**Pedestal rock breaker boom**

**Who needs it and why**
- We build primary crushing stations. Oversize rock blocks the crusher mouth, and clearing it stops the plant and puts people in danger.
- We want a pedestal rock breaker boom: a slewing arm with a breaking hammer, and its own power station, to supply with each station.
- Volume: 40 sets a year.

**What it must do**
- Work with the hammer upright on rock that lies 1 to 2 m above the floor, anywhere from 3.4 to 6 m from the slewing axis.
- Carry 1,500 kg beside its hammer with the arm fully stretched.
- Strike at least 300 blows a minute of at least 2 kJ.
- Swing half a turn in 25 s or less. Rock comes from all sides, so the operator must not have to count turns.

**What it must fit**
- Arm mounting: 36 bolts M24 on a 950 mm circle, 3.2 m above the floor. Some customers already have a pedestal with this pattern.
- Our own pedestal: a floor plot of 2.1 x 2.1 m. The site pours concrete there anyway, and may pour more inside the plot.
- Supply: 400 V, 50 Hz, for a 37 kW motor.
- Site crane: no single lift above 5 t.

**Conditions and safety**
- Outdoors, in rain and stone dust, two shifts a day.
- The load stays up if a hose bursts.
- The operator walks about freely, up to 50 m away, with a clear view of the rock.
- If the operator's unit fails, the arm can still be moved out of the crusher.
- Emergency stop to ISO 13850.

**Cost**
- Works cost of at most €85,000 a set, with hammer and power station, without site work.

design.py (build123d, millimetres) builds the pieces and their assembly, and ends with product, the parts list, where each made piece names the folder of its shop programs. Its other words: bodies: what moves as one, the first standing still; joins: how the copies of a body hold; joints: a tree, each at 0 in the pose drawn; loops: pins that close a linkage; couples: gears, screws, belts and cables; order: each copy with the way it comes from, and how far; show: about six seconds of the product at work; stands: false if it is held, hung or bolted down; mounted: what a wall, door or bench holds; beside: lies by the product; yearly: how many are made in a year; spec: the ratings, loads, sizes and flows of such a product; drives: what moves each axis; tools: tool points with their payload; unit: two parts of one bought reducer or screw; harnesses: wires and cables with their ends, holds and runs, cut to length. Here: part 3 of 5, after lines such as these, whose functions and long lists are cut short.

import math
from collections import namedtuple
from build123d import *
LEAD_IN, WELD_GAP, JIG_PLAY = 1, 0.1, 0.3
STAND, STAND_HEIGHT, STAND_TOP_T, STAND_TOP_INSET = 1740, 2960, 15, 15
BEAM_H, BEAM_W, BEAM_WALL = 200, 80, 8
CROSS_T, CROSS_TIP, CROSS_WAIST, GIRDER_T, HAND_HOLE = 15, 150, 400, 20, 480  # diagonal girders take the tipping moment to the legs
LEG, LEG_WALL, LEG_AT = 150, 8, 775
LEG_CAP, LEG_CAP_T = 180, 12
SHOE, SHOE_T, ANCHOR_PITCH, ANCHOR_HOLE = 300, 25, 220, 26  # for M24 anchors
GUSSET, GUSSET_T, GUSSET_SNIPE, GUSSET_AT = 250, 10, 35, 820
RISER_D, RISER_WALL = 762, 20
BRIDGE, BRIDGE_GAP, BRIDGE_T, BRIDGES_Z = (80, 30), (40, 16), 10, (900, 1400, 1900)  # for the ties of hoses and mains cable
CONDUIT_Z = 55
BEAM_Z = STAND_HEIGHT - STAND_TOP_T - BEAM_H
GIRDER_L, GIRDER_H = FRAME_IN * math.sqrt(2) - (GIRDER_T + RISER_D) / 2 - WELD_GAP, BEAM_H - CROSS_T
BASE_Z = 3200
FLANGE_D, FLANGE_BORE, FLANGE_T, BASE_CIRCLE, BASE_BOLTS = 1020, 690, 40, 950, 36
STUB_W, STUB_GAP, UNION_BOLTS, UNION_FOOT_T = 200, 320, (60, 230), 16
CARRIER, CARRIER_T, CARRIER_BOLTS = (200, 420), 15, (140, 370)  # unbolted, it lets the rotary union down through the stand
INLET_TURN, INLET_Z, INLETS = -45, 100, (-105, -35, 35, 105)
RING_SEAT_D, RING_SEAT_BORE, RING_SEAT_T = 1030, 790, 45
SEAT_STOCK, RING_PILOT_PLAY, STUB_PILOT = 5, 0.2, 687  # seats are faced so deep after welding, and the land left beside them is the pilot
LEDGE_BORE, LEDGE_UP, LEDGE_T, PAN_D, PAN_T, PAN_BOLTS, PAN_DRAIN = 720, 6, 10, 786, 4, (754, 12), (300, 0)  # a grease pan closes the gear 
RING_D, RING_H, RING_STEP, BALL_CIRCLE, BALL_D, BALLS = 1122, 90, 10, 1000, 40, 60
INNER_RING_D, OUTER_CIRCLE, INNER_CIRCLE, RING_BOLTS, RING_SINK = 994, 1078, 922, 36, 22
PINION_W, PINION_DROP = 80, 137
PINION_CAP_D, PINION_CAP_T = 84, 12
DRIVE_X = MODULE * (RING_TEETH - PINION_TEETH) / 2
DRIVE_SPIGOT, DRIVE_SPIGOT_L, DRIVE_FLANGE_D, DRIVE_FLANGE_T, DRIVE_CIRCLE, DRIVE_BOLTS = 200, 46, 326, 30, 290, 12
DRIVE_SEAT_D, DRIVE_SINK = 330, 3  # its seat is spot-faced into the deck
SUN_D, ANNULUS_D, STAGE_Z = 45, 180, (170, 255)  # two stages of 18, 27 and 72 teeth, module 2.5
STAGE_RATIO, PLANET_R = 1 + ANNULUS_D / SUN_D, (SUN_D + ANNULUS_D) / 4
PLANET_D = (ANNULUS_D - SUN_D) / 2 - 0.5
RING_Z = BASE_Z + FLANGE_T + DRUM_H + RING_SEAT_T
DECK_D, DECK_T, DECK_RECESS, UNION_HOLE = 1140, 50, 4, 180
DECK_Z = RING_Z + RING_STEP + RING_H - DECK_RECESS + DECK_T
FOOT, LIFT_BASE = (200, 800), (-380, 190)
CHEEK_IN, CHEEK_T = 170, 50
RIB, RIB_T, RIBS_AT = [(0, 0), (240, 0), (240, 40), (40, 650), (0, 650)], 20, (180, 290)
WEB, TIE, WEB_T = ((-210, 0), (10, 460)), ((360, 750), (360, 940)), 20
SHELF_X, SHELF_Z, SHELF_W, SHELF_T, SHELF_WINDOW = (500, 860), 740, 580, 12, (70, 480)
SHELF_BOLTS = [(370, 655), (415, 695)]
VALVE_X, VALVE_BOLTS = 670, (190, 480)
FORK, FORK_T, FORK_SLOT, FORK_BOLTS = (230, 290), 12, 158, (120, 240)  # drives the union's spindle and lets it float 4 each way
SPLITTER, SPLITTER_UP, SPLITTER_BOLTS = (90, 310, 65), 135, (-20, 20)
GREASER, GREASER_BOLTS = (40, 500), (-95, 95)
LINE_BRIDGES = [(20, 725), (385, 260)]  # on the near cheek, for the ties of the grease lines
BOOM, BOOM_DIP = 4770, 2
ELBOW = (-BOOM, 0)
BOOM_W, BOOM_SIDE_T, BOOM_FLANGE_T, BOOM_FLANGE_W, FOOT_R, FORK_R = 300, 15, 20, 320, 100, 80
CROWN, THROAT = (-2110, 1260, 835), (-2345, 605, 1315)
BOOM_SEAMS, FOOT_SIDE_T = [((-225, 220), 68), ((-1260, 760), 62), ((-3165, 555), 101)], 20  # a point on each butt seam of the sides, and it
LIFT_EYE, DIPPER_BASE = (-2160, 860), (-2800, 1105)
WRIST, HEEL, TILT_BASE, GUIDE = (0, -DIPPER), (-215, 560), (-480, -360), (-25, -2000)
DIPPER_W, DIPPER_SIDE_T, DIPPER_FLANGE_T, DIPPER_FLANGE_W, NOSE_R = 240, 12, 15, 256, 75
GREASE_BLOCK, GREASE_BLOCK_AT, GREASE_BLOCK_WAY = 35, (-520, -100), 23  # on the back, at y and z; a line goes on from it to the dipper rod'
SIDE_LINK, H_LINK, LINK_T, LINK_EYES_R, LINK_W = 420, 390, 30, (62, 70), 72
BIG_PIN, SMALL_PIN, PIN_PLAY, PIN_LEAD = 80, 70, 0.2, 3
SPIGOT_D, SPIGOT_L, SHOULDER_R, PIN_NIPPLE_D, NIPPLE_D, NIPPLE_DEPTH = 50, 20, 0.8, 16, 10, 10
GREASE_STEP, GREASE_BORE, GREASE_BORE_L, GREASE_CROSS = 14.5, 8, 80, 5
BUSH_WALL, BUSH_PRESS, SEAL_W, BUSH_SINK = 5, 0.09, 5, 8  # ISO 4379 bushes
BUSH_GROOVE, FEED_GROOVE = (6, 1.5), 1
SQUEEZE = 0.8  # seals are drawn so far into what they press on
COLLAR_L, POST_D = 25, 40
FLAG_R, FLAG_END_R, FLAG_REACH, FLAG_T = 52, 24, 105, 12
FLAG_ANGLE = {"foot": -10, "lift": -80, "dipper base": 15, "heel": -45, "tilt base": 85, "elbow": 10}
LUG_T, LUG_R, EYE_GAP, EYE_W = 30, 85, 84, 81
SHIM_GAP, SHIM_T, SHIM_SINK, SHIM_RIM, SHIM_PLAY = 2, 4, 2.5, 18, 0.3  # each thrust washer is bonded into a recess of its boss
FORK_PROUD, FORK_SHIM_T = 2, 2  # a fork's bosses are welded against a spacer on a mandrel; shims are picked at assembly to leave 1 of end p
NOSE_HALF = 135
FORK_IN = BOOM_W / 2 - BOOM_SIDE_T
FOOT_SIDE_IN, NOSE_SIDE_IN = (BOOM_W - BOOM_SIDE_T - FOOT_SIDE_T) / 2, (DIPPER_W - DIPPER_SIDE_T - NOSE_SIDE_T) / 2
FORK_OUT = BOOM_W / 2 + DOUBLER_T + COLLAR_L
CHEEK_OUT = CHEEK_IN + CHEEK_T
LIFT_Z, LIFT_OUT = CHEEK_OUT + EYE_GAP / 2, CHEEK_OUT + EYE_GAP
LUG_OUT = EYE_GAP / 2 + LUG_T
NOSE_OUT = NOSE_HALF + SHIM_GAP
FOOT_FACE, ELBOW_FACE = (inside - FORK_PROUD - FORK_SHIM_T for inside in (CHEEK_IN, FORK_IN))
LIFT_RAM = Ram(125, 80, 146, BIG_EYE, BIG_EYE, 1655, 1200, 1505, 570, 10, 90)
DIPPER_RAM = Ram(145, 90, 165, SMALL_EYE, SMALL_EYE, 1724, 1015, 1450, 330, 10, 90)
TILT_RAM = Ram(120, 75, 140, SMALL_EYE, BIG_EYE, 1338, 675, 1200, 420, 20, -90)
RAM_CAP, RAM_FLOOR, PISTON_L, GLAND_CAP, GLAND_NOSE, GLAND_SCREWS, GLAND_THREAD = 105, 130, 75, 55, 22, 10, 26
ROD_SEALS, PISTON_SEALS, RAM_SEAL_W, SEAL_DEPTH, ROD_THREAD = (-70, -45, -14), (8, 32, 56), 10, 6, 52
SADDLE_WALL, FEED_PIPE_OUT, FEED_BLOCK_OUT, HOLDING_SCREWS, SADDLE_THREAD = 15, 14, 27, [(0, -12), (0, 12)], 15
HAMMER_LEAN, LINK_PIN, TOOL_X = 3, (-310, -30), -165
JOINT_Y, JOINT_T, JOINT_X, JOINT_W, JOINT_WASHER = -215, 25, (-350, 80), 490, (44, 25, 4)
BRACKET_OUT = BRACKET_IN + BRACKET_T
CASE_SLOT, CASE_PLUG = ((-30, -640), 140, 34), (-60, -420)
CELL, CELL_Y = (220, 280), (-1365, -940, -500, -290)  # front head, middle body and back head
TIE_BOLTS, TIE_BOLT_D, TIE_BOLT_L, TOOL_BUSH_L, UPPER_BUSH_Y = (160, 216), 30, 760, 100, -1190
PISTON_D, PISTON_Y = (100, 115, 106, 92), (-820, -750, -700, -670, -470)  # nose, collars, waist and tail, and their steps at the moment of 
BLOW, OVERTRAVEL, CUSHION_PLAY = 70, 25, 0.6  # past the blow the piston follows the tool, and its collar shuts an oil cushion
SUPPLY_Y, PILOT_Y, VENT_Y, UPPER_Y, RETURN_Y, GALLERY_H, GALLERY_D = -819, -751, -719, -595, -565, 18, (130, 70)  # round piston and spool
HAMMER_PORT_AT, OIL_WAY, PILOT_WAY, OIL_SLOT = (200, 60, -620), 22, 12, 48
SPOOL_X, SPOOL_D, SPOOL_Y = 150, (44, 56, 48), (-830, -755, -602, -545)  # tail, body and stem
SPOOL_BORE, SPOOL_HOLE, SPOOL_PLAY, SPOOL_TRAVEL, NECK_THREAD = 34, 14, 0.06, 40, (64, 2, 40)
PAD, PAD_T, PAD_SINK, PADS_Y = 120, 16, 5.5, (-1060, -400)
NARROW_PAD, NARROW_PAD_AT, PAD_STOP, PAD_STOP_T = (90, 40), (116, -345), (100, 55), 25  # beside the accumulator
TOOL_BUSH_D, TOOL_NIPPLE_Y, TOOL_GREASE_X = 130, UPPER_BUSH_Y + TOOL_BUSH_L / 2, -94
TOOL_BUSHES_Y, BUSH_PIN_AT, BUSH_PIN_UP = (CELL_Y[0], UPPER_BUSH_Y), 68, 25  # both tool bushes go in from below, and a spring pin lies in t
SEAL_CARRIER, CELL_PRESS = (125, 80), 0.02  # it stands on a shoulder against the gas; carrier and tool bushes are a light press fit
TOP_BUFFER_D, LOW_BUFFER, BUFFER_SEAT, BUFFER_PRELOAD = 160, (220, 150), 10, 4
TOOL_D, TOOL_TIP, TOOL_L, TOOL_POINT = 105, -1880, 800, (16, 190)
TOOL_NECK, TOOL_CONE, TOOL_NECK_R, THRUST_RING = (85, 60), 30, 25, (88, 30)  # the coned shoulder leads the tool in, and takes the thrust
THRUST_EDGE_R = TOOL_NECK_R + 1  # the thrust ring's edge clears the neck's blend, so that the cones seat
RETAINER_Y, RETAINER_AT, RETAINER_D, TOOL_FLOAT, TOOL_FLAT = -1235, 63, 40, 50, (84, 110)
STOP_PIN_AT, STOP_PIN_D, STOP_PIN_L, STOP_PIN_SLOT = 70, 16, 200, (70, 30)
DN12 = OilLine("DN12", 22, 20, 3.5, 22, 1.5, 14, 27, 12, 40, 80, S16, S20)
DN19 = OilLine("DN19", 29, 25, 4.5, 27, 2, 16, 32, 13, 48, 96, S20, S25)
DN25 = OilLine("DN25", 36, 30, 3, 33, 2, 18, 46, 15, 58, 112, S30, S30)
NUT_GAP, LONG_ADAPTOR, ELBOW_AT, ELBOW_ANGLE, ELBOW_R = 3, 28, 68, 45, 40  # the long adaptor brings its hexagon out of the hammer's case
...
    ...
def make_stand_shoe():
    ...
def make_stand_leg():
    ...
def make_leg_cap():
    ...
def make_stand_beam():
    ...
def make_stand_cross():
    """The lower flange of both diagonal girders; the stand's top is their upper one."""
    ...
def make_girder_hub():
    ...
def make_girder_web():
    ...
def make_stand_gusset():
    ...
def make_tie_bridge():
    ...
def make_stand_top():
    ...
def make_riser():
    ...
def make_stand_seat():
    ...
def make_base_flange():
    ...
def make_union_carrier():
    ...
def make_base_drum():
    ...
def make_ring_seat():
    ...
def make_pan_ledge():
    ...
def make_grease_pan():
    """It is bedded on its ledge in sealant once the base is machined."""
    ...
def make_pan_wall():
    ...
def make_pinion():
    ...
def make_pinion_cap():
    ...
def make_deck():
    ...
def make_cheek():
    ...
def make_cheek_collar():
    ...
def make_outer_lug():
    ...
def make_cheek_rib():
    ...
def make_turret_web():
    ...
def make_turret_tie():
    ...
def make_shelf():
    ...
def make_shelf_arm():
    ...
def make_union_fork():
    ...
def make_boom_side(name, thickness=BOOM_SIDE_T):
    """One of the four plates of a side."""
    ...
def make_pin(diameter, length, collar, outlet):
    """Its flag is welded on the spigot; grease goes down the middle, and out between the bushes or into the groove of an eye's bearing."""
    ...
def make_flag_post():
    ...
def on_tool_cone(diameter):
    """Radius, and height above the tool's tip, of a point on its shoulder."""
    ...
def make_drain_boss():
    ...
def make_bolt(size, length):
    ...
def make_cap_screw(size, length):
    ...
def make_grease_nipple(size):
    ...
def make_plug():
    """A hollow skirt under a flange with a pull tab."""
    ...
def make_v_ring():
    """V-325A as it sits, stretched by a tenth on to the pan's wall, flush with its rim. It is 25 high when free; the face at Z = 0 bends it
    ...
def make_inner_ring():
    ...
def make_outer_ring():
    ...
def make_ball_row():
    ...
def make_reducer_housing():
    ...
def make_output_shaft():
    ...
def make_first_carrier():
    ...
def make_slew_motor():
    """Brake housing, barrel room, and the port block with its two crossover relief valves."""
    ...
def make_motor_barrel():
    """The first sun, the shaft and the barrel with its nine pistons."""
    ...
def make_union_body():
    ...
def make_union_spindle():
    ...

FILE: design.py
# Valves and greasing

def make_valve_bank():
    """Five spools, each with its 24 V actuator and a hand lever, and the box of a stop button on the end plate."""
    with BuildPart() as bank:
        Box(220, 520, 12, align=UP)
        Box(140, 520, 120, align=UP)
        for y in (-160, -80, 0, 80, 160):
            with Locations((115, y, 60)):
                Box(90, 60, 70)
            with Locations((-90, y, 60)):
                Cylinder(22, 40, rotation=(0, 90, 0))
            with Locations((-100, y, 60)):
                Cylinder(5, 130, align=UP)
            with Locations((-100, y, 190)):
                Cylinder(12, 30)
        with Locations(LOCAL_STOP_AT):
            Box(*LOCAL_STOP_BOX, align=UP)
            Box(LOCAL_STOP_BOX[0] - 4, LOCAL_STOP_BOX[1] - 4, LOCAL_STOP_BOX[2] - 2, align=UP, mode=Mode.SUBTRACT)
            Cylinder(BUTTON_HOLE / 2, LOCAL_STOP_BOX[2], align=UP, mode=Mode.SUBTRACT)
        tap_ports(*VALVE_PORTS.values())
        add_sockets(*VALVE_SOCKETS.values())
        through(grid(VALVE_BOLTS), CLEAR[10])
    return bank.part


def make_splitter():
    with BuildPart() as block:
        Box(*SPLITTER, align=UP)
        tap_ports(*SPLITTER_PORTS.values())
        through([(0, y) for y in SPLITTER_BOLTS], CLEAR[12])
    return block.part


def make_holding_valve(size, *ports):
    with BuildPart() as valve:
        Box(*size, align=UP)
        with Locations(*[(size[0] / 2, *port.at[1:]) for port in ports]):
            Cylinder(13, 40, rotation=(0, 90, 0))
        tap_ports(*ports)
        through(HOLDING_SCREWS, CLEAR[8])
    return valve.part


def make_stop_valve():
    with BuildPart() as valve:
        Box(*STOP_VALVE, align=UP)
        Cylinder(14, STOP_VALVE[2] + 6, align=UP)
        Box(14, 14, STOP_VALVE[2] + 20, align=UP)
        drill((-STOP_VALVE[0] / 2, 0, TUBE_UP - VALVE_PAD[2]), (-1, 0, 0), DN25.tube, STOP_SOCKET)
        drill(STOP_PORT.at, STOP_PORT.out, 24, STOP_VALVE[0])
        tap_ports(STOP_PORT)
        through([(0, y) for y in STOP_BOLTS], CLEAR[10])
    return valve.part


def make_grease_pump():
    with BuildPart() as pump:
        Box(150, 170, 160, align=UP)
        fillet(pump.edges().filter_by(Axis.Z), 18)
        Box(220, 60, FOOT_T, align=UP)
        with Locations((10, 0, 160)):
            Box(80, 70, 2, align=DOWN, mode=Mode.SUBTRACT)
        through([(x, 0) for x in GREASER_BOLTS], CLEAR[12])
        add_sockets(*GREASER_SOCKETS.values())
    return pump.part


def make_grease_pot():
    with BuildPart() as pot:
        revolve(half_section((0, 0), (35, 0), (35, 60), (68, 75), (68, 300, 12), (0, 300)), Axis.Z)
    return pot.part


# Cylinders, along Z from the base pin; the pins lie along Y and the feed pipe on +X

def eye(ram, size, neck):
    """The eye round a spherical bearing at the origin, with its neck along Z."""
    with BuildSketch(Plane.XZ) as section:
        Circle(size.outside / 2)
        with Locations((0, neck / 2)):
            Rectangle(ram.rod + 14, abs(neck))
        Circle(size.race / 2, mode=Mode.SUBTRACT)
    return section.sketch


def make_barrel(ram):
    radius, head = ram.tube / 2, ram.front - GLAND_CAP
    with BuildPart() as barrel:
        revolve(half_section((0, RAM_CAP), (radius, RAM_CAP, 15), (radius, head - 130), (radius + 14, head - 110), (radius + 14, head), (0, head)), Axis.Z)
        extrude(eye(ram, ram.foot, RAM_CAP + 1), EYE_W / 2, both=True)
        with Locations((0, 0, ram.saddle)):
            Box(0.8 * ram.tube, ram.tube + 2 * SADDLE_WALL, 60)
        with Locations(*[(radius, 0, z) for z in (RAM_FLOOR + 50, ram.saddle, head - 160)]):
            Box(2 * FEED_BLOCK_OUT, 44, 44)
        with Locations((radius + FEED_PIPE_OUT, 0, RAM_FLOOR + 50)):
            Cylinder(10, head - 210 - RAM_FLOOR, align=UP)
        drill((0, 0, head), (0, 0, 1), ram.bore, head - RAM_FLOOR)
        for point, out in saddle_holes(ram):
            drill(point, out, 8, SADDLE_THREAD)
        for point in gland_screws(ram, head):
            drill(point, (0, 0, 1), 12, GLAND_THREAD)
    return barrel.part


def make_gland(ram):
    rod, bore, rim = ram.rod / 2 + 0.1, ram.bore / 2, ram.tube / 2 + 14
    inner = RAM_FLOOR + PISTON_L + ram.stroke - ram.front
    with BuildPart() as gland:
        revolve(half_section((rod, inner), (bore, inner), (bore, -GLAND_CAP), (rim - 2, -GLAND_CAP), (rim, 2 - GLAND_CAP),
                             (rim, -GLAND_NOSE), (rod + 12, -GLAND_NOSE), (rod + 10, 0), (rod, 0)), Axis.Z)
        through(gland_screws(ram, 0), CLEAR[12])
        with Locations(*[(0, 0, z) for z in ROD_SEALS]):
            Cylinder(ram.rod / 2 + SEAL_DEPTH, RAM_SEAL_W, align=UP, mode=Mode.SUBTRACT)
    return gland.part


def make_rod(ram):
    """From the piston's underside to the neck of the eye."""
    length = ram.front + ram.shown - RAM_FLOOR
    with BuildPart() as rod:
        revolve(half_section((0, 0), (ROD_THREAD / 2, 0), (ROD_THREAD / 2, PISTON_L), (ram.rod / 2, PISTON_L), (ram.rod / 2, length),
                             (ROD_THREAD / 2, length), (ROD_THREAD / 2, length + ROD_THREAD), (0, length + ROD_THREAD)), Axis.Z)
    return rod.part


def make_rod_eye(ram):
    neck = ram.closed - ram.front - ram.shown
    with BuildPart() as head:
        with BuildSketch(Plane.XY.offset(-neck)):  # flats keep a thick neck as narrow as the eye
            Circle(ram.rod / 2 + 1)
            Rectangle(ram.head.outside, EYE_W, mode=Mode.INTERSECT)
        extrude(amount=neck - RAM_CAP)
        extrude(eye(ram, ram.head, -RAM_CAP), EYE_W / 2, both=True)
        drill((0, 0, -neck), (0, 0, -1), ROD_THREAD, ROD_THREAD + 2)
        drill(*eye_nipple(ram), NIPPLE_D, NIPPLE_DEPTH)
        drill(*eye_nipple(ram), GREASE_CROSS, ram.head.outside / 2)
    return head.part


def make_ram_piston(ram):
    with BuildPart() as piston:
        Cylinder(ram.bore / 2 - 0.2, PISTON_L, align=UP)
        Hole(ROD_THREAD / 2)
        for z in PISTON_SEALS:
            with Locations((0, 0, z)):
                add(make_piston_seal(ram), mode=Mode.SUBTRACT)
    return piston.part


def make_piston_seal(ram):
    return make_ring(ram.bore + 2 * SQUEEZE, ram.bore - 2 * SEAL_DEPTH, RAM_SEAL_W)


def make_rod_seal(ram):
    return make_ring(ram.rod + 2 * SEAL_DEPTH, ram.rod - 2 * SQUEEZE, RAM_SEAL_W)


def make_eye_bearing(size):
    bore, race, ball = size.pin / 2, size.race / 2, (size.pin + size.race) / 4
    with BuildPart() as bearing:
        revolve(half_section((bore, -37), (ball - 4, -37), (ball, -28), (race, -28), (race, 28), (ball, 28), (ball - 4, 37), (bore, 37)), Axis.Z)
        Cylinder(bore + FEED_GROOVE, BUSH_GROOVE[0], mode=Mode.SUBTRACT)
        grease_feed(size.race, 0)
    return bearing.part


# The hammer's power cell, about the tool's axis, at its heights below the wrist pin. The supply always stands under the piston's collar, and in the
# hollow spool and the accumulator. With the spool down, the upper chamber drains round its stem and the piston rises. Near the top the collar uncovers
# the pilot gallery: the spool is lifted, shuts the return and feeds the upper chamber. Just before the blow the piston's waist vents the pilot, and the
# supply puts the spool down again

def cell_block(index):
    with Locations((0, 0, CELL_Y[index])):
        Box(*CELL, CELL_Y[index + 1] - CELL_Y[index], align=UP)
    for x, y in grid(TIE_BOLTS):
        drill((x, y, CELL_Y[3]), (0, 0, 1), TIE_BOLT_D, TIE_BOLT_L + 8)
    with Locations(*PAD_SEATS):
        Box(PAD + 0.4, PAD + 0.4, PAD_T, align=UP, mode=Mode.SUBTRACT)


def make_front_head():
    seat, room = TOOL_BUSH_D / 2, 55
    cone = [(r, TOOL_TIP + TOOL_FLOAT + z) for r, z in map(on_tool_cone, (TOOL_D, THRUST_RING[0]))]
    thrust = cone[0][1]
    with BuildPart() as head:
        cell_block(0)
        revolve(half_section((0, CELL_Y[0]), (seat, CELL_Y[0]), (seat, thrust), cone[0], (*cone[1], THRUST_EDGE_R),
                             (THRUST_RING[0] / 2, thrust + THRUST_RING[1]), (room, thrust + THRUST_RING[1]), (room, CELL_Y[1]), (0, CELL_Y[1])), Axis.Z, mode=Mode.SUBTRACT)
        drill(*TOOL_NIPPLE, NIPPLE_D, NIPPLE_DEPTH)
        drill(*TOOL_NIPPLE, GREASE_BORE, CELL[0] / 2)  # chisel paste goes to the upper bush, and on down to the lower
        drill((TOOL_GREASE_X, 0, TOOL_NIPPLE_Y), (0, 0, 1), GREASE_CROSS, UPPER_BUSH_Y - CELL_Y[0])
        drill((TOOL_GREASE_X - GREASE_CROSS, 0, CELL_Y[0] + TOOL_BUSH_L / 2), (-1, 0, 0), GREASE_BORE, CELL[0] / 2)
        for side in (-1, 1):
            drill((side * RETAINER_AT, CELL[1] / 2, RETAINER_Y), (0, 1, 0), RETAINER_D, CELL[1])
            drill((CELL[0] / 2, side * STOP_PIN_AT, RETAINER_Y), (1, 0, 0), STOP_PIN_D, CELL[0])
        for y in TOOL_BUSHES_Y:
            drill((CELL[0] / 2, BUSH_PIN_AT, y + BUSH_PIN_UP), (1, 0, 0), STOP_PIN_D, CELL[0])
        with Locations((0, 0, CELL_Y[0] - BUFFER_SEAT)):
            add(make_ring(LOW_BUFFER[1], TOOL_BUSH_D, BUFFER_SEAT))
    return head.part


def make_tool_bush():
    with BuildPart() as bush:
        add(make_ring(TOOL_BUSH_D + CELL_PRESS, TOOL_D, TOOL_BUSH_L))
        chamfer(bush.edges().filter_by(GeomType.CIRCLE).group_by(SortBy.RADIUS)[0], PIN_LEAD)
        chamfer(bush.edges().filter_by(GeomType.CIRCLE).group_by(SortBy.RADIUS)[-1], LEAD_IN)
        with Locations((0, 0, BUSH_PIN_UP)):
            Torus(BUSH_PIN_AT, STOP_PIN_D / 2 + PIN_PLAY, mode=Mode.SUBTRACT)
        with Locations((0, 0, TOOL_BUSH_L / 2)):
            Cylinder(TOOL_D / 2 + BUSH_GROOVE[1], BUSH_GROOVE[0], mode=Mode.SUBTRACT)
        grease_feed(TOOL_BUSH_D, TOOL_BUSH_L / 2)
    return bush.part

def make_middle_body():
    floor, aside, port_y = PISTON_Y[0] - OVERTRAVEL, *HAMMER_PORT_AT[1:]
    with BuildPart() as body:
        cell_block(1)
        with Locations((155, 0, -675)):  # valve chest
            Box(90, 180, 350)
        drill((0, 0, CELL_Y[2]), (0, 0, 1), PISTON_D[0] + PIN_PLAY, CELL_Y[2] - CELL_Y[1])
        drill((0, 0, CELL_Y[2]), (0, 0, 1), PISTON_D[1] + PIN_PLAY, CELL_Y[2] - floor)
        drill((0, 0, CELL_Y[2]), (0, 0, 1), *SEAL_CARRIER)
        drill((0, 0, SUPPLY_Y), (0, 0, 1), PISTON_D[1] + CUSHION_PLAY, SUPPLY_Y - floor)
        for diameter, y in ((SPOOL_D[0], SPOOL_Y[0]), (SPOOL_D[1], PILOT_Y), (NECK_THREAD[0], CELL_Y[2] - NECK_THREAD[2] - 3)):
            drill((SPOOL_X, 0, CELL_Y[2]), (0, 0, 1), diameter, CELL_Y[2] - y)
        for x, diameter, drain in zip((0, SPOOL_X), GALLERY_D, (VENT_Y, RETURN_Y)):
            with Locations(*[(x, 0, y) for y in (SUPPLY_Y, PILOT_Y, UPPER_Y, drain)]):
                Cylinder(diameter / 2, GALLERY_H, mode=Mode.SUBTRACT)
        with Locations((SPOOL_X / 2, 0, SUPPLY_Y), (SPOOL_X / 2, 0, UPPER_Y)):
            Box(SPOOL_X, OIL_SLOT, GALLERY_H, mode=Mode.SUBTRACT)
        drill((SPOOL_X, 0, PILOT_Y), (1, 0, 0), PILOT_WAY, SPOOL_X)
        drill((SPOOL_X, aside, VENT_Y), (SPOOL_X, aside, 0), PILOT_WAY, SPOOL_X)
        tap_ports(*HAMMER_PORTS.values())
        for port, side, gallery, (low, high) in zip(HAMMER_PORTS.values(), (-1, 1), (SUPPLY_Y, RETURN_Y), ((SUPPLY_Y, port_y), (VENT_Y, RETURN_Y))):
            drill(port.at, port.out, OIL_WAY - 2, port.at[0] - SPOOL_X)
            drill((SPOOL_X, side * aside, high + OIL_WAY / 2), (0, 0, 1), OIL_WAY, high - low + OIL_WAY)
            with Locations((SPOOL_X, side * aside / 2, gallery)):
                Box(GALLERY_H, aside, GALLERY_H, mode=Mode.SUBTRACT)
    return body.part


def make_back_head():
    with BuildPart() as head:
        cell_block(2)
        with Locations(*NARROW_PAD_SEATS):
            Box(NARROW_PAD[0] + 0.4, NARROW_PAD[1] + 0.4, PAD_T, align=UP, mode=Mode.SUBTRACT)
        drill((0, 0, CELL_Y[2]), (0, 0, -1), 110, 160)  # nitrogen
        drill((0, 0, CELL_Y[3]), (0, 0, 1), TOP_BUFFER_D, BUFFER_SEAT)
        with Locations((97, -CELL[1] / 2, CASE_PLUG[1])):  # charging valve
            Cylinder(12, 16, rotation=(90, 0, 0))
    return head.part


def make_striking_piston():
    """As it meets the tool that is pressed home."""
    face, (nose, collar, waist, tail) = TOOL_TIP + TOOL_L + TOOL_FLOAT, [diameter / 2 for diameter in PISTON_D]
    radii = (nose, collar, waist, collar, tail, 0)
    with BuildPart() as piston:
        revolve(half_section((0, face), (THRUST_RING[0] / 2, face), (nose, face + 30), *[(r, y) for k, y in enumerate(PISTON_Y) for r in radii[k:k + 2]]), Axis.Z)
    return piston.part


def make_reversing_spool():
    radii = (SPOOL_BORE / 2, *[(diameter - SPOOL_PLAY) / 2 for diameter in SPOOL_D], SPOOL_BORE / 2)
    with BuildPart() as spool:
        revolve(half_section(*[(r, y) for k, y in enumerate(SPOOL_Y) for r in radii[k:k + 2]]), Axis.Z)
        with Locations((0, 0, SUPPLY_Y), (0, 0, UPPER_Y - SPOOL_TRAVEL)), PolarLocations(0, 3, angular_range=180):
            Cylinder(SPOOL_HOLE / 2, SPOOL_D[1], rotation=(0, 90, 0), mode=Mode.SUBTRACT)
    return spool.part


def make_accumulator():
    """Its neck closes the valve bore, and guides and stops the spool."""
    with BuildPart() as accumulator:
        with Locations(aim((-36, 0, 110), (1, 0, 0))):
            Cylinder(85, 50, align=UP)
            Cylinder(55, 78, align=UP)
            with PolarLocations(71, 10):
                Cylinder(9, 62, align=UP)
        Cylinder(35, 45, align=UP)
        Cylinder(NECK_THREAD[0] / 2, NECK_THREAD[2], align=DOWN)
        Cylinder(SPOOL_D[1] / 2, CELL_Y[2] - SPOOL_Y[2] - SPOOL_TRAVEL, align=DOWN)
        drill((28, 0, 110), (1, 0, 0), 90, 50)
        drill((0, 0, 0), (0, 0, 1), SPOOL_D[2], CELL_Y[2] - SPOOL_Y[2])
        drill((0, 0, 0), (0, 0, -1), OIL_WAY, 110)
    return accumulator.part


def make_tie_bolt():
    with BuildPart() as bolt:
        Cylinder(TIE_BOLT_D / 2, TIE_BOLT_L, align=DOWN)
        with BuildSketch():
            RegularPolygon(23, 6, major_radius=False)
        extrude(amount=40)
    return bolt.part


def make_round(diameter, length):
    with BuildPart() as bar:
        Cylinder(diameter / 2, length, align=UP)
        chamfer(bar.edges().filter_by(GeomType.CIRCLE), LEAD_IN)
    return bar.part


# Units of the power station, each from the face that it is bolted to

def make_pump_motor():
    pilot = MOTOR_PILOT / 2 - 0.03
    with BuildPart() as motor:
        revolve(half_section((30.05, 0), (140, 0), (140, -5), (pilot, -5), (pilot, 0), (200, 0), (200, 18), (140, 18), (140, 95), (172, 115), (172, 480),
                             (195, 480), (195, 630, 45), (0, 630), (0, 500.1), (30.05, 500.1), (30.05, 440), (106, 440), (106, 139.9), (30.05, 139.9)), Axis.Z)
        with BuildSketch(Plane.XY.offset(120)):
            with PolarLocations(180, 32):
                Rectangle(26, 7)
        extrude(amount=360)
        with Locations((0, 215, 220)):  # terminal box
            Box(170, 110, 180)
        add_sockets(MOTOR_GLAND)
        for point in circle_of(MOTOR_CIRCLE, 4):
            drill((*point, 18), (0, 0, 1), CLEAR[16], 18)
    return motor.part


def make_motor_rotor():
    with BuildPart() as rotor:
        revolve(half_section((0, -110), (27.5, -110), (27.5, 0), (30, 0), (30, 140), (105, 140), (105, 420), (30, 420), (30, 500), (0, 500)), Axis.Z)
        with Locations((26.5, 0, -65)):  # key 16 x 10
            Box(10, 16, 80)
    return rotor.part


def make_bell_housing():
    with BuildPart() as bell:
        revolve(half_section((138, -6), (MOTOR_PILOT / 2, -6), (MOTOR_PILOT / 2, 0), (200, 0), (200, -BELL_FLANGE_T), (150, -BELL_FLANGE_T), (150, -50),
                             (108, -BELL_DEPTH), (PUMP_PILOT / 2, -BELL_DEPTH), (PUMP_PILOT / 2, 22 - BELL_DEPTH), (100, 22 - BELL_DEPTH), (138, -50)), Axis.Z)
        through(circle_of(MOTOR_CIRCLE, 4), CLEAR[16])
        through(PUMP_BOLTS, 16)
    return bell.part


def make_coupling():
    with BuildPart() as coupling:
        revolve(half_section((27.47, -40), (50, -40), (50, -100), (60, -100), (60, -165), (40, -165), (40, -220),
                             (PUMP_SHAFT / 2, -220), (PUMP_SHAFT / 2, -160), (27.47, -160)), Axis.Z)
        with Locations((26.5, 0, -100)):
            Box(10.4, 16, 120, mode=Mode.SUBTRACT)
        with Locations((15, 0, -190)):
            Box(8.4, PUMP_KEY, 60, mode=Mode.SUBTRACT)
    return coupling.part


def pump_shaft_section(play):
    shaft, drum = PUMP_SHAFT / 2 + play, 32 + play
    return half_section((0, 88), (shaft, 88), (shaft, play - 50), (drum, play - 50), (drum, -120 - play), (shaft, -120 - play), (shaft, -155 - play), (0, -155 - play))


def make_pump_shaft():
    with BuildPart() as shaft:
        revolve(pump_shaft_section(0), Axis.Z)
        with Locations((15, 0, 60)):
            Box(PUMP_KEY, PUMP_KEY, 45)
    return shaft.part


def make_pump():
    with BuildPart() as pump:
        Box(*PUMP, align=DOWN)
        fillet(pump.edges().filter_by(Axis.Z), 18)
        Box(140, 215, 16, align=DOWN)
        Cylinder(PUMP_PILOT / 2 - 0.03, 10, align=UP)
        revolve(pump_shaft_section(0.05), Axis.Z, mode=Mode.SUBTRACT)
        through(PUMP_BOLTS, CLEAR[16])
        with Locations(PUMP_PORTS["LS"].at):
            Box(*REGULATOR, align=(Align.CENTER, Align.MIN, Align.CENTER))
        tap_ports(*PUMP_PORTS.values())
        drill((0, 0, -PUMP[2]), (0, 0, -1), 48, 22)
    return pump.part


def make_screw_in(thread, stud, diameter, height, probe=0):
    """A round unit on a threaded stud: strainer, filler or float switch."""
    with BuildPart() as unit:
        Cylinder(diameter / 2, height, align=UP)
        fillet(unit.edges().sort_by(Axis.Z)[-1], diameter / 8)
        Cylinder(thread / 2, stud, align=DOWN)
        if probe:
            Cylinder(thread / 3, probe, align=DOWN)
            add_sockets(SWITCH_SOCKET)
    return unit.part


def make_fan_guard():
    with BuildPart() as guard:
        with BuildSketch():
            for radius in reversed(range(FAN_MOTOR_R + GUARD_GAP, FAN_R, GUARD_GAP + GUARD_WIRE)):
                Circle(radius + GUARD_WIRE)
                Circle(radius, mode=Mode.SUBTRACT)
            with PolarLocations(0, 2, start_angle=45, angular_range=180):
                Rectangle(COWL_R + FAN_R, GUARD_WIRE)
        extrude(amount=GUARD_WIRE)
    return guard.part


def make_cooler():
    guard = make_fan_guard()
    with BuildPart() as cooler:
        Box(200, 460, FOOT_T, align=UP)
        Box(120, 460, 460, align=UP)
        with Locations(*[(-60, 0, z) for z in range(120, 430, 20)]):
            Box(16, 340, 10, mode=Mode.SUBTRACT)
        with Locations(aim((60, 0, 230), (1, 0, 0))):  # fan cowl and motor
            Cylinder(COWL_R, COWL_L, align=UP)
            Cylinder(FAN_R, COWL_L, align=UP, mode=Mode.SUBTRACT)
            Cylinder(FAN_MOTOR_R, 150, align=UP)
            with PolarLocations(120, 7):
                Box(124, 50, 40, align=UP)
            with Locations((0, 0, COWL_L - GUARD_WIRE)):
                add(guard)
        tap_ports(*COOLER_PORTS.values())
        add_sockets(FAN_GLAND)
        for point in grid(COOLER_BOLTS):
            drill((*point, FOOT_T), (0, 0, 1), CLEAR[10], FOOT_T)
    return cooler.part


def make_pressure_block():
    """Relief and unloading valves, gauge and pressure filter on one block, which also takes the load signal through the lid."""
    with BuildPart() as block:
        Box(230, 120, FOOT_T, align=UP)
        Box(160, 120, 150, align=UP)
        revolve(half_section((0, 150), (58, 150), (58, 220), (50, 220), (50, 360, 25), (0, 360)), Axis.Z)
        with Locations(aim((80, 0, 115), (1, 0, 0))):
            Cylinder(24, 90, align=UP)
        with Locations(aim((0, -60, 100), (0, -1, 0))):
            Cylinder(34, 26, align=UP)
        with Locations(aim((-45, 60, 125), (0, 1, 0))):  # solenoid
            Box(44, 44, 70, align=UP)
        add_sockets(UNLOADER_SOCKET)
        tap_ports(*MANIFOLD_PORTS.values())
        through(grid(MANIFOLD_BOLTS), CLEAR[10])
    return block.part


def make_return_filter():
    with BuildPart() as unit:
        Box(140, 140, FOOT_T, align=UP)
        Cylinder(60, RETURN_PORT.at[2], align=UP)
        Cylinder(55, 320, align=DOWN)
        tap_ports(RETURN_PORT)
        through(grid(RETURN_BOLTS), CLEAR[10])
    return unit.part


def make_sight_glass():
    with BuildPart() as glass:
        with BuildSketch():
            SlotCenterToCenter(SIGHT_PITCH, 40, rotation=90)
        extrude(amount=22)
        with GridLocations(0, SIGHT_PITCH, 1, 2):
            Cylinder(6, 20, align=DOWN)
    return glass.part


# Control cabinet: Z points out of its door, and Y up from the floor

def cabinet_box(inset, z, depth, mode=Mode.ADD):
    with Locations((0, CABINET_Z + CABINET[2] / 2, z)):
        Box(CABINET[1] - 2 * inset, CABINET[2] - 2 * inset, depth, align=UP, mode=mode)


def make_cabinet():
    with BuildPart() as cabinet:
        cabinet_box(0, 0, CABINET[0] - DOOR_T)
        cabinet_box(2, 2, CABINET[0] - DOOR_T - 4, Mode.SUBTRACT)
        cabinet_box(25, 2, CABINET[0], Mode.SUBTRACT)
        with Locations(*CABINET_BOLTS):
            Cylinder(12, 20, align=UP)
        for point in CABINET_BOLTS:
            drill((*point, 0), (0, 0, -1), 10, 16)
        add_sockets(*CABINET_SOCKETS.values(), *EARTH_STUDS)
        for stud in EARTH_STUDS:
            drill(mouth(stud), stud.out, 8, EARTH_THREAD)
        drill(AERIAL_AT, (0, -1, 0), AERIAL_HOLE, 2)
        drill(*KEY_SWITCH, BUTTON_HOLE, 2)
    return cabinet.part


def make_cabinet_door():
    with BuildPart() as door:
        cabinet_box(3, CABINET[0] - DOOR_T, DOOR_T)
        cabinet_box(5, CABINET[0] - DOOR_T, DOOR_T - 2, Mode.SUBTRACT)
        through([*LAMPS, SELECTOR, STOP_BUTTON, *RED_BUTTONS, GREEN_BUTTON, *DOOR_LOCKS], BUTTON_HOLE)
    return door.part


def make_gear_tray():
    with BuildPart() as tray:
        cabinet_box(15, 20, 3)
    return tray.part


def make_module(width, height, depth):
    """Rail-mounted switchgear, with a row of terminals above and below its face."""
    with BuildPart() as module:
        Box(width, height, 0.6 * depth, align=UP)
        Box(width, 0.6 * height, depth, align=UP)
    return module.part


def make_receiver():
    with BuildPart() as receiver:
        add(make_module(*RECEIVER))
        add_sockets(RECEIVER_SOCKET)
    return receiver.part


def make_aerial():
    """A whip on a bulkhead foot, with its nut inside the cabinet."""
    with BuildPart() as aerial:
        revolve(half_section((0, -6), (9, -6), (9, -2), (AERIAL_HOLE / 2, -2), (AERIAL_HOLE / 2, 0), (13, 0), (13, 12), (6, 30), (4, AERIAL_L, 3), (0, AERIAL_L)), Axis.Z)
        add_sockets(AERIAL_SOCKET)
    return aerial.part


def make_door_fitting(head, height, behind):
    """A lamp, button or lock for a 22 mm hole, with its block behind the door."""
    with BuildPart() as fitting:
        revolve(half_section((0, -behind), (15, -behind), (15, -2), (11, -2), (11, 0), (15, 0), (15, height / 2), (head / 2, height / 2), (head / 2, height, 3), (0, height)), Axis.Z)
    return fitting.part


def make_remote_body():
    with BuildPart() as body:
        Box(*REMOTE, align=UP)
        fillet(body.edges().filter_by(Axis.Z), 35)
    return body.part


def make_remote_top():
    with BuildPart() as top:
        Box(*REMOTE[:2], REMOTE_TOP_H, align=UP)
        fillet(top.edges().filter_by(Axis.Z), 35)
        fillet(top.edges().group_by(Axis.Z)[-1], 15)
        with Locations((0, 0, REMOTE_PANEL)):
            Box(175, REMOTE[1], REMOTE_TOP_H, align=UP, mode=Mode.SUBTRACT)
    return top.part


def make_joystick():
    with BuildPart() as stick:
        revolve(half_section((0, 0), (26, 0), (7, 28), (7, 45), (15, 52), (15, 75, 8), (0, 75)), Axis.Z)
    return stick.part


# Frames of the links as the arm stands

def spun(point, angle, z=0):
    return Pos(*point[:2], z) * Rot(0, 0, angle)


def spot(frame, point):
    return (frame * Pos(*point)).position


def toward(frame, direction):
    return spot(frame, direction) - frame.position


FLIP, LEVEL = Rot(180, 0, 0), Rot(-90, 0, 0)  # LEVEL turns Z up within a link's frame
base = Pos(0, 0, BASE_Z) * Rot(0, 0, INLET_TURN)
union, union_foot = base * Pos(0, 0, FLANGE_T), base * Pos(0, 0, -SEAT_STOCK)
spindle = Pos(0, 0, BASE_Z + FLANGE_T)
ring = Pos(0, 0, RING_Z)
deck = Pos(0, 0, DECK_Z)
pan = base * Pos(0, 0, PAN_Z - BASE_Z)
pan_drain = pan * Pos(*PAN_DRAIN) * FLIP
drive = deck * Pos(DRIVE_X, 0, -DRIVE_SINK)
valves = deck * Pos(VALVE_X, 0, SHELF_Z)
turret = deck * Rot(90, 0, 0)
greaser = turret * Pos(*GREASER, CHEEK_OUT)
splitter = turret * spun(WEB[0], heading(*WEB)) * Pos(SPLITTER_UP, WEB_T) * LEVEL
boom = turret * spun(FOOT, BOOM_DIP)
dipper = boom * spun(ELBOW, -BOOM_DIP)
grease_block = dipper * spun(at_y(*shifted(DIPPER_OUTER, DIPPER_FLANGE_T)[:2], GREASE_BLOCK_AT[0]), heading(*BACK_EDGE[:2]), GREASE_BLOCK_AT[1]) * LEVEL
hammer = dipper * spun(WRIST, HAMMER_LEAN)
cell = hammer * Pos(TOOL_X, 0) * LEVEL
side_link = dipper * spun(GUIDE, heading(GUIDE, KNEE))
h_link = dipper * spun(KNEE, heading(KNEE, swung(LINK_PIN, HAMMER_LEAN, WRIST)))
strap = hammer * Rot(0, 0, heading((0, 0), LINK_PIN))
station = Pos(*STATION_AT)
gable = station * Location(Plane.YZ)
lid = station * Pos(0, 0, TANK_TOP)
motor = lid * Pos(*MOTOR_AT, LID_T + BELL_FLANGE_T)
pump = motor * Pos(0, 0, -BELL_DEPTH)
cooler, pressure_block, return_filter, level_switch = (lid * Pos(*p, LID_T) for p in (COOLER_AT, MANIFOLD_AT, RETURN_AT, SWITCH_AT))
tank_side = station * Pos(0, -TANK_W / 2) * Rot(90, 0, 0)
cabinet = station * Location(Plane(origin=(0, 0, 0), x_dir=(0, -1, 0), z_dir=(-1, 0, 0)))
tray, aerial = cabinet * Pos(0, 0, 23), cabinet * aim(AERIAL_AT, (0, -1, 0))
remote = spun(REMOTE_AT, -50)
EARTH_PADS = [Pos(x, y, EARTH_Z) * Rot(0, -90, 0) for x, y in ((STATION_AT[0], STATION_AT[1] + POST_Y), (-LEG_AT - LEG / 2, -LEG_AT))]
EARTH_SEATS = [*[pad * Pos(0, 0, CLAMP_PAD_T) for pad in EARTH_PADS], *[cabinet * aim(mouth(stud), stud.out) for stud in EARTH_STUDS]]
QUARTERS = [Rot(0, 0, 90 * k) for k in range(4)]

Stroke = namedtuple("Stroke", "ram barrel length")


def stroke(ram, foot, head, pipe_side):
    """A cylinder between two pins; pipe_side is 1 if its feed pipe lies above a cylinder that points to -x."""
    along = (head - foot).normalized()
    return Stroke(ram, Location(Plane(origin=foot, x_dir=Vector(0, pipe_side, 0).cross(along), z_dir=along)), (head - foot).length)


LIFTS = [stroke(LIFT_RAM, spot(turret, (*LIFT_BASE, z)), spot(boom, (*LIFT_EYE, z)), 1) for z in (LIFT_Z, -LIFT_Z)]
CROWDS = [stroke(DIPPER_RAM, spot(boom, DIPPER_BASE), spot(dipper, HEEL), 1)]
TILTS = [stroke(TILT_RAM, spot(dipper, TILT_BASE), spot(dipper, KNEE), -1)]


def on_barrel(strokes, *heights):
    return [s.barrel * Pos(0, 0, z) for s in strokes for z in heights]


def on_gland(strokes, *heights):
    return on_barrel(strokes, *[strokes[0].ram.front + z for z in heights])


def on_piston(strokes, *heights):
    return on_barrel(strokes, *[RAM_FLOOR + strokes[0].length - strokes[0].ram.closed + z for z in heights])


def round_gland(strokes):
    return [s.barrel * Pos(*point) for s in strokes for point in gland_screws(s.ram, s.ram.front - GLAND_NOSE)]


def in_eyes(strokes):
    return [place * LEVEL for place in on_barrel(strokes, 0, strokes[0].length)]


LIFT_VALVES = [s.barrel * seat for s, seat in zip(LIFTS, valve_seats(LIFT_RAM)[::-1])]
DIPPER_VALVE = CROWDS[0].barrel * valve_seats(DIPPER_RAM)[0]
TILT_VALVES = [TILTS[0].barrel * seat for seat in valve_seats(TILT_RAM)[::-1]]


def at(piece, *places):
    return [place * piece for place in places]


def pair(frame, inner, thickness):
    """Near and far places of a plate whose inner face lies that far from the arm's middle."""
    return [frame * Pos(0, 0, inner), frame * Pos(0, 0, -inner - thickness)]


def facing(frame, point, z):
    """Near and far places on a pivot, both with Z outward."""
    return [frame * Pos(*point, z), frame * Pos(*point, -z) * FLIP]


def across(frame, a, b):
    """A slab that stands across a link, to the left of the line from a to b."""
    return frame * spun(a, heading(a, b)) * Pos(span(a, b) / 2, 0) * LEVEL


def ribs(frame, xs, z, thickness):
    """Plates that stand out square from both sides of a link."""
    return [frame * Pos(x, 0, side * z) * Rot(0, -90 * side, 0) * Pos(0, 0, -thickness / 2) for side in (1, -1) for x in xs]


def rail(length, y, z):
    """A section that lies along X about x = 0, with its own +X toward +Y."""
    return Location(Plane(origin=(-length / 2, y, z), x_dir=(0, 1, 0), z_dir=(1, 0, 0)))


def on_run(run, x, z):
    return boom * spun(at_x(*run, x), heading(*run), z) * LEVEL * Rot(0, 0, 180 * (z > 0))


def on_back(x, z):
    return on_run(BOOM_BACK[:2] if x < CROWN[0] else BOOM_BACK[1:], x, z)


def halves(clamps):
    """All lower halves, then all upper ones."""
    return [clamp * Pos(0, 0, TUBE_UP) * Rot(0, turn, 0) for turn in (0, 180) for clamp in clamps]


# The flagged pins, each placed by the shoulder that its flag lies on
PIN_SEATS = {
    "Foot pin": [turret * spun(FOOT, FLAG_ANGLE["foot"], PINS["Foot pin"].length / 2)],
    "Lift base pin": [turret * spun(LIFT_BASE, FLAG_ANGLE["lift"]) * turn * Pos(0, 0, LIFT_OUT + LUG_T) for turn in (Pos(), FLIP)],
    "Elbow pin": [boom * spun(ELBOW, FLAG_ANGLE["elbow"], FORK_OUT)],
    "Cylinder pin": [frame * spun(point, FLAG_ANGLE[name], LUG_OUT)
                     for frame, point, name in ((boom, DIPPER_BASE, "dipper base"), (dipper, HEEL, "heel"), (dipper, TILT_BASE, "tilt base"))],
    "Link pin": [side_link * Pos(0, 0, NOSE_OUT + LINK_T)],
    "Knee pin": [side_link * spun((SIDE_LINK, 0), 180, NOSE_OUT + LINK_T)],
    "Bracket pin": [hammer * spun(a, heading(a, b), BRACKET_OUT + COLLAR_L) for a, b in (((0, 0), LINK_PIN), (LINK_PIN, (0, 0)))]}
FLAGS = [seat for seats in PIN_SEATS.values() for seat in seats]
COLLARS = [*facing(boom, LIFT_EYE, LIFT_OUT), *[side_link * spun((x, 0), -90, -NOSE_OUT - LINK_T) * FLIP for x in (0, SIDE_LINK)]]


def pins(name):
    return at(make_pin(*PINS[name]), *[seat * Pos(0, 0, -PINS[name].length) for seat in PIN_SEATS[name]])


# The ends of the bushed bosses
BIG_ENDS = [*facing(boom, (0, 0), FOOT_FACE - SHIM_GAP), *facing(dipper, (0, 0), ELBOW_FACE - SHIM_GAP)]
SMALL_ENDS = [end for frame, point in ((dipper, GUIDE), (dipper, WRIST), (h_link, (H_LINK, 0))) for end in facing(frame, point, NOSE_HALF)]
KNEE_BOSSES, KNEE_ENDS = facing(h_link, (0, 0), EYE_GAP / 2), facing(h_link, (0, 0), NOSE_HALF)
EYE_NIPPLES = [s.barrel * Pos(0, 0, s.length) * aim(*eye_nipple(s.ram)) for s in LIFTS + CROWDS + TILTS]

# Tube clamps: eight for the outer pairs, two for the middle pair, two on the dipper with one tube each, and two on posts at the boom's nose
side_clamp = dipper * spun(SIDE_TUBE[1], heading(*SIDE_TUBE[1:3]))
CLAMPS = [*[on_back(x, z) for x in REAR_CLAMPS_X + FRONT_CLAMPS_X for z in (CLAMP_Z, -CLAMP_Z)], *[on_back(x, 0) for x in REAR_CLAMPS_X],
          *[place * Rot(0, 0, turn) for place, turn in zip(facing(side_clamp, (SIDE_CLAMP_ALONG, HAMMER_LINE_Z - CLAMP_Z), DIPPER_W / 2), (180, 0))],
          *[on_run(shifted(TUBE_NOSE[::-1], -TUBE_UP), TUBE_POST_X, side * (CLAMP_Z + SPLAY)) for side in (1, -1)]]
BOOM_CLAMPS, CLAMP_TOP = CLAMPS[:10] + CLAMPS[12:], Pos(0, 0, TUBE_UP + CLAMP_H)
STOP_PADS = facing(dipper * spun(SIDE_TUBE[3], heading(*SIDE_TUBE[2:])), (STOP_VALVE[0] / 2 - STOP_SOCKET, 0), DIPPER_W / 2)
STOP_VALVES = [pad * Pos(0, 0, VALVE_PAD[2]) for pad in STOP_PADS]

# Hoses; an end is the copy that it goes on, the fitting's place, the line's size, the kind of fitting, and at a port the kind and place of its adaptor
End = namedtuple("End", "host place line kind adaptor seat bent", defaults=(None, None, False))
Hose = namedtuple("Hose", "name start finish length via")


def port_end(host, frame, port, kind="Hose end"):
    seat = frame * aim(port.at, port.out)
    return End(host, seat, port.line, f"{kind} {port.line.name}", f"Adaptor {port.line.name}", seat)


def bent_end(host, frame, port, bend, kind="Elbow end DN25", adaptor="Adaptor DN25", neck=0):
    seat = frame * Location(Plane(port.at, x_dir=bend, z_dir=port.out))
    return End(host, seat * Pos(0, 0, neck), port.line, kind, adaptor, seat, True)


def tube_end(host, frame, line, points):
    return End(host, frame * aim(points[0], points[0] - points[1]), line, f"Tube coupling {line.name}")


def led(frame, *points):
    return [spot(frame, point) for point in points]


def arm_hoses(k, side, s):
    """The hoses of the near (k = 0, s = 1) or far side of the arm."""
    tubes = {"dipper": (f"Dipper tube-{k + 1}", DN19, DIPPER_LINE_Z), "tilt": (f"Tilt tube {side}-1", DN12, TILT_LINE_Z),
             "hammer": (f"Hammer tube {side}-1", DN25, HAMMER_LINE_Z)}
    rear = {name: tube_end(copy, boom, line, boom_tube_route(s * z)[0]) for name, (copy, line, z) in tubes.items()}
    front = {name: tube_end(copy, boom, line, boom_tube_route(s * z)[0][::-1]) for name, (copy, line, z) in tubes.items()}
    side_tube = tube_end(f"Side tube-{k + 1}", dipper * Pos(0, 0, s * (DIPPER_W / 2 + TUBE_UP)), DN25, SIDE_TUBE_ROUTE[0])
    return [
        *[Hose(f"Foot arch, {name} {side}", port_end("Valve bank-1", valves, VALVE_PORTS[f"{name} {side}"]), rear[name], 1750,
               led(turret, (600, 1500, s * z), (100, 1790, s * z))) for name, (_, _, z) in tubes.items()],
        *[Hose(f"Lift {name} {side}", port_end("Lift splitter-1", splitter, SPLITTER_PORTS[f"{name} {side}"]),
               port_end(f"Lift holding valve-{k + 1}", LIFT_VALVES[k], HOLDING_PORTS[port]), length, []) for name, port, length in zip("AB", "AB"[::s], (545, 562))],
        Hose(f"Dipper cylinder {side}", front["dipper"], port_end("Dipper holding valve-1", DIPPER_VALVE, DIPPER_PORTS["BA"[k]]), 1230, led(boom, (-2450, 1400, s * 26))),
        Hose(f"Elbow loop, tilt {side}", front["tilt"], port_end(f"Tilt holding valve-{k + 1}", TILT_VALVES[k], TILT_PORT, "Swivel end"), 1450,
             led(dipper, (-120, 0, s * 175), (60, -500, s * 170), (-150, -740, s * 160))),
        Hose(f"Elbow loop, hammer {side}", front["hammer"], side_tube, 1390, led(dipper, (-130, 0, s * 280), (170, -520, s * 220))),
        Hose(f"Hammer {side}", port_end(f"Stop valve-{k + 1}", STOP_VALVES[k], STOP_PORT),
             bent_end("Middle body-1", cell, HAMMER_PORTS[side], (0, -2 * s, 1), "Swivel end DN25", "Hammer adaptor", LONG_ADAPTOR), 1580,
             led(dipper, (160, -2000, s * 200), (420, -2450, s * 150)))]


def turret_hose(name, port, host, frame, other, length, *via):
    return Hose(name, port_end("Valve bank-1", valves, VALVE_PORTS[port]), port_end(host, frame, other), length, led(deck, *via))


TANK_HOSES = [
    Hose("Pump signal", port_end("Pump-1", pump, PUMP_PORTS["LS"]), port_end("Pressure block-1", pressure_block, MANIFOLD_PORTS["regulator"]), 390, []),
    Hose("Pump delivery", bent_end("Pump-1", pump, PUMP_PORTS["out"], (-1, 0, 1)), port_end("Pressure block-1", pressure_block, MANIFOLD_PORTS["in"]), 340, [])]
COOLER_FEED = Hose("Cooler feed", port_end("Pressure block-1", pressure_block, MANIFOLD_PORTS["tank"]), port_end("Cooler-1", cooler, COOLER_PORTS["bypass"]), 1000,
                   led(station, (540, -295, 830), (330, -205, 980)))
HOSES = [
    *arm_hoses(0, "near", 1), *arm_hoses(1, "far", -1),
    *[turret_hose(f"Turret {name}", name, "Union spindle-1", spindle, SPINDLE_PORTS[name], 965, (520, s * 125, 410), (350, s * 140, 390), (150, s * 100, 350))
      for name, s in (("P", -1), ("T", 1))],
    *[turret_hose(f"Lift feed {name}", f"lift {name}", "Lift splitter-1", splitter, SPLITTER_PORTS[name], 1120, (520, s * 150, 445), (300, s * 142, 465), (30, s * 120, 500))
      for name, s in (("A", -1), ("B", 1))],
    *[turret_hose(f"Slew {name}", f"slew {name}", "Slew motor-1", drive, SLEW_PORTS[name], 1450, (850, y, 1080), (1020, y, 850), (850, y + 150, 540))
      for name, y in (("A", -185), ("B", -230))],
    Hose("Motor drain", port_end("Slew motor-1", drive, SLEW_PORTS["L"]), port_end("Union spindle-1", spindle, SPINDLE_PORTS["L"]), 500, []),
    turret_hose("Turret LS", "LS", "Union spindle-1", spindle, SPINDLE_PORTS["LS"], 1040, (640, 195, 450), (480, 150, 280), (220, 140, 250)),
    *TANK_HOSES, COOLER_FEED,
    Hose("Cooler return", port_end("Cooler-1", cooler, COOLER_PORTS["out"]), port_end("Return filter-1", return_filter, RETURN_PORT), 610, [])]

SUPPLY = {name: (start, port_end("Union body-1", union, STATOR_PORTS[name])) for name, start in (
    ("P", port_end("Pressure block-1", pressure_block, MANIFOLD_PORTS["out"])), ("T", port_end("Cooler-1", cooler, COOLER_PORTS["in"])),
    ("L", port_end("Tank lid-1", lid, DRAIN_PORT)), ("LS", port_end("Pressure block-1", pressure_block, MANIFOLD_PORTS["LS"])))}
ENDS = [*[end for hose in HOSES for end in (hose.start, hose.finish)], *[end for ends in SUPPLY.values() for end in ends]]


def fittings(kind):
    return [end.place if end.kind == kind else end.seat for end in ENDS if kind in (end.kind, end.adaptor)]


if __name__ == "__main__":
    frame_middle = station * Pos(STATION_L / 2, 0)
    joint = hammer * Pos(0, JOINT_Y) * LEVEL
    manhole = tank_side * Pos(*MANHOLE)
    door = cabinet * Pos(0, 0, CABINET[0])
    assembly = Compound(children=[
        *at(make_stand_shoe(), *[q * Pos(LEG_AT, LEG_AT) for q in QUARTERS]),  # Stand shoe
        *at(make_stand_leg(), *[q * Pos(LEG_AT, LEG_AT, SHOE_T) for q in QUARTERS]),  # Stand leg
        *at(make_leg_cap(), *[q * Pos(LEG_AT, LEG_AT, BEAM_Z - LEG_CAP_T) for q in QUARTERS]),  # Leg cap
        *at(make_stand_beam(), *[q * rail(STAND, STAND / 2 - BEAM_W, BEAM_Z + BEAM_H / 2) for q in QUARTERS]),  # Stand beam
        Pos(0, 0, BEAM_Z) * make_stand_cross(),  # Stand cross-1
        Pos(0, 0, BEAM_Z + CROSS_T) * make_girder_hub(),  # Girder hub-1
        *at(make_girder_web(), *[q * Rot(0, 0, 45) * Pos((RISER_D + GIRDER_L) / 2, GIRDER_T / 2, BEAM_Z + CROSS_T + GIRDER_H / 2) * Rot(90, 0, 0)
                                 for q in QUARTERS]),  # Girder web
        *at(make_stand_gusset(), *[q * Pos(0, GUSSET_AT, BEAM_Z) * turn * Pos(LEG / 2 - LEG_AT, GUSSET_T / 2) * Rot(90, 0, 0)
                                   for q in QUARTERS for turn in QUARTERS[2::-2]]),  # Stand gusset
        *at(make_tie_bridge(), *[Pos(LEG_AT - LEG / 2, BRIDGE_T / 2 - LEG_AT, z) * Rot(90, 0, 90) for z in BRIDGES_Z],
            *[spun((-LEG_AT - LEG / 2, y), 90, CONDUIT_Z - BRIDGE_T / 2) for y in (-LEG_AT, LEG_AT)]),  # Tie bridge
        Pos(0, 0, STAND_HEIGHT - STAND_TOP_T) * make_stand_top(),  # Stand top-1
        Pos(0, 0, STAND_HEIGHT) * make_riser(),  # Riser-1
        base * spun((0, 0), 90, -FLANGE_T) * make_stand_seat(),  # Stand seat-1

        base * make_base_flange(),  # Base flange-1
        union * make_base_drum(),  # Base drum-1
        ring * Pos(0, 0, -RING_SEAT_T) * make_ring_seat(),  # Ring seat-1
        pan * Pos(0, 0, -LEDGE_T) * make_pan_ledge(),  # Pan ledge-1
        pan * make_grease_pan(),  # Grease pan-1
        pan * Pos(0, 0, PAN_T) * make_pan_wall(),  # Pan wall-1
        pan_drain * make_drain_boss(),  # Pan boss-1
        *at(make_bolt(8, 16), *[pan * Pos(*p, PAN_T) for p in circle_of(*PAN_BOLTS)]),  # Pan bolt
        deck * Pos(0, 0, -DECK_T) * make_v_ring(),  # Pan seal-1
        *at(make_bolt(24, 80), *[union * Pos(*p) for p in circle_of(BASE_CIRCLE, BASE_BOLTS)]),  # Base bolt
        union * make_union_body(),  # Union body-1
        spindle * make_union_spindle(),  # Union spindle-1
        *at(make_bolt(12, 30), *[union_foot * Pos(*p, UNION_FOOT_T) for p in grid(UNION_BOLTS)]),  # Union bolt
        union_foot * Pos(0, 0, -CARRIER_T) * make_union_carrier(),  # Union carrier-1
        *at(make_bolt(12, 35), *[union_foot * Pos(*p, -CARRIER_T) * FLIP for p in grid(CARRIER_BOLTS)]),  # Carrier bolt
        ring * make_inner_ring(),  # Inner ring-1
        ring * make_outer_ring(),  # Outer ring-1
        ring * Pos(0, 0, (RING_H + RING_STEP) / 2) * make_ball_row(),  # Ball row-1
        ring * Pos(0, 0, RING_STEP - SEAL_W + SQUEEZE) * make_ring(BALL_CIRCLE + 24, BALL_CIRCLE - 9, SEAL_W),  # Lower ring seal-1
        ring * Pos(0, 0, RING_H - SQUEEZE) * make_ring(BALL_CIRCLE + 9, BALL_CIRCLE - 24, SEAL_W),  # Upper ring seal-1
        *at(make_cap_screw(20, 100), *[ring * Pos(*p, RING_H - RING_SINK) for p in circle_of(INNER_CIRCLE, RING_BOLTS)]),  # Inner ring screw
        *at(make_bolt(20, 120), *[ring * Pos(*p, RING_STEP) * FLIP for p in circle_of(OUTER_CIRCLE, RING_BOLTS)]),  # Outer ring bolt
        *at(make_grease_nipple(NIPPLE_D), *[ring * aim(*nipple) * Pos(0, 0, -1) for nipple in RING_NIPPLES]),  # Ring nipple

        deck * Pos(0, 0, -DECK_T) * make_deck(),  # Deck-1
        *at(make_plug(), *[deck * Pos(*p) for p in DECK_HOLES]),  # Deck plug
        *at(make_cheek(), *pair(turret, CHEEK_IN, CHEEK_T)),  # Cheek
        *at(make_outer_lug(), *pair(turret, LIFT_OUT, LUG_T)),  # Outer lug
        *at(make_cheek_rib(), *ribs(turret, RIBS_AT, CHEEK_OUT, RIB_T)),  # Cheek rib
        across(turret, *WEB) * make_turret_web(),  # Turret web-1
        across(turret, *TIE) * make_turret_tie(),  # Turret tie-1
        *at(make_cheek_collar(), *facing(turret, FOOT, CHEEK_IN - FORK_PROUD)),  # Cheek collar
        FLAGS[0] * Pos(FLAG_REACH, 0, -COLLAR_L) * make_flag_post(),  # Turret flag post-1
        *at(make_tie_bridge(), *[turret * spun((x - BRIDGE_T / 2, y), 90, CHEEK_OUT) * Rot(90, 0, 0) for x, y in LINE_BRIDGES]),  # Line bridge
        deck * make_union_fork(),  # Union fork-1
        *at(make_bolt(12, 35), *[deck * Pos(*p, FORK_T) for p in grid(FORK_BOLTS)]),  # Fork bolt
        deck * Pos(0, 0, SHELF_Z - SHELF_T) * make_shelf(),  # Shelf-1
        *at(make_shelf_arm(), *pair(turret, CHEEK_OUT, SHELF_T)),  # Shelf arm
        *at(make_bolt(12, 35), *[place for p in SHELF_BOLTS for place in facing(turret, p, CHEEK_OUT + SHELF_T)]),  # Shelf bolt
        valves * make_valve_bank(),  # Valve bank-1
        valves * Pos(*LOCAL_STOP_AT) * Pos(0, 0, LOCAL_STOP_BOX[2]) * make_door_fitting(40, 36, 50),  # Local stop-1
        *at(make_bolt(10, 25), *[valves * Pos(*p, 12) for p in grid(VALVE_BOLTS)]),  # Valve bolt
        splitter * make_splitter(),  # Lift splitter-1
        *at(make_bolt(12, 80), *[splitter * Pos(0, y, SPLITTER[2]) for y in SPLITTER_BOLTS]),  # Splitter bolt
        greaser * make_grease_pump(),  # Grease pump-1
        greaser * Pos(10, 0, 158) * make_slab(80, 70, 4),  # Grease pump keypad-1
        greaser * aim((0, -85, 85), (0, -1, 0)) * make_grease_pot(),  # Grease pot-1
        *at(make_bolt(12, 35), *[greaser * Pos(x, 0, FOOT_T) for x in GREASER_BOLTS]),  # Grease pump bolt

        drive * make_reducer_housing(),  # Reducer housing-1
        drive * aim(*MESH_NIPPLE) * make_grease_nipple(NIPPLE_D),  # Mesh nipple-1
        drive * Pos(0, 0, 165) * make_ring(244, ANNULUS_D, 135),  # Reducer annulus-1
        drive * make_output_shaft(),  # Output shaft-1
        *at(make_ring(115, 75.1, 25), drive * Pos(0, 0, -20), drive * Pos(0, 0, 95)),  # Taper roller bearing
        drive * Pos(0, 0, -36) * make_ring(100, 75, 12),  # Output seal-1
        *at(make_ring(PLANET_D, 30, 55), *[drive * Pos(*polar((0, 0), PLANET_R, 120 * k), STAGE_Z[0]) for k in range(3)]),  # Second planet
        drive * make_first_carrier(),  # First carrier-1
        *at(make_ring(PLANET_D, 30, 35), *[drive * Pos(*polar((0, 0), PLANET_R, 120 * k), STAGE_Z[1]) for k in range(3)]),  # First planet
        drive * make_slew_motor(),  # Slew motor-1
        drive * make_motor_barrel(),  # Motor barrel-1
        *at(make_ring(160, 116, 3), *[drive * Pos(0, 0, z) for z in (370.1, 376.3, 382.5)]),  # Brake disc
        *at(make_ring(172, 122, 3), *[drive * Pos(0, 0, z) for z in (367, 373.2, 379.4)]),  # Brake plate
        drive * Pos(0, 0, 385.6) * make_ring(172, 122, 14.4),  # Brake piston-1
        *at(make_bolt(16, 60), *[drive * Pos(*p, DRIVE_FLANGE_T) for p in circle_of(DRIVE_CIRCLE, DRIVE_BOLTS)]),  # Drive bolt
        drive * Pos(0, 0, -PINION_DROP) * make_pinion(),  # Pinion-1
        drive * Pos(0, 0, -PINION_DROP - PINION_CAP_T) * make_pinion_cap(),  # Pinion cap-1
        drive * Pos(0, 0, -PINION_DROP - PINION_CAP_T) * FLIP * make_bolt(20, 50),  # Pinion bolt-1

        *at(make_boom_side("Boom side"), *pair(boom, FORK_IN, BOOM_SIDE_T)),  # Boom side
        *at(make_boom_side("Boom front side"), *pair(boom, FORK_IN, BOOM_SIDE_T)),  # Boom front side
        *at(make_boom_side("Boom rear side"), *pair(boom, FORK_IN, BOOM_SIDE_T)),  # Boom rear side
        *at(make_boom_side("Boom foot side", FOOT_SIDE_T), *pair(boom, FOOT_SIDE_IN, FOOT_SIDE_T)),  # Boom foot side
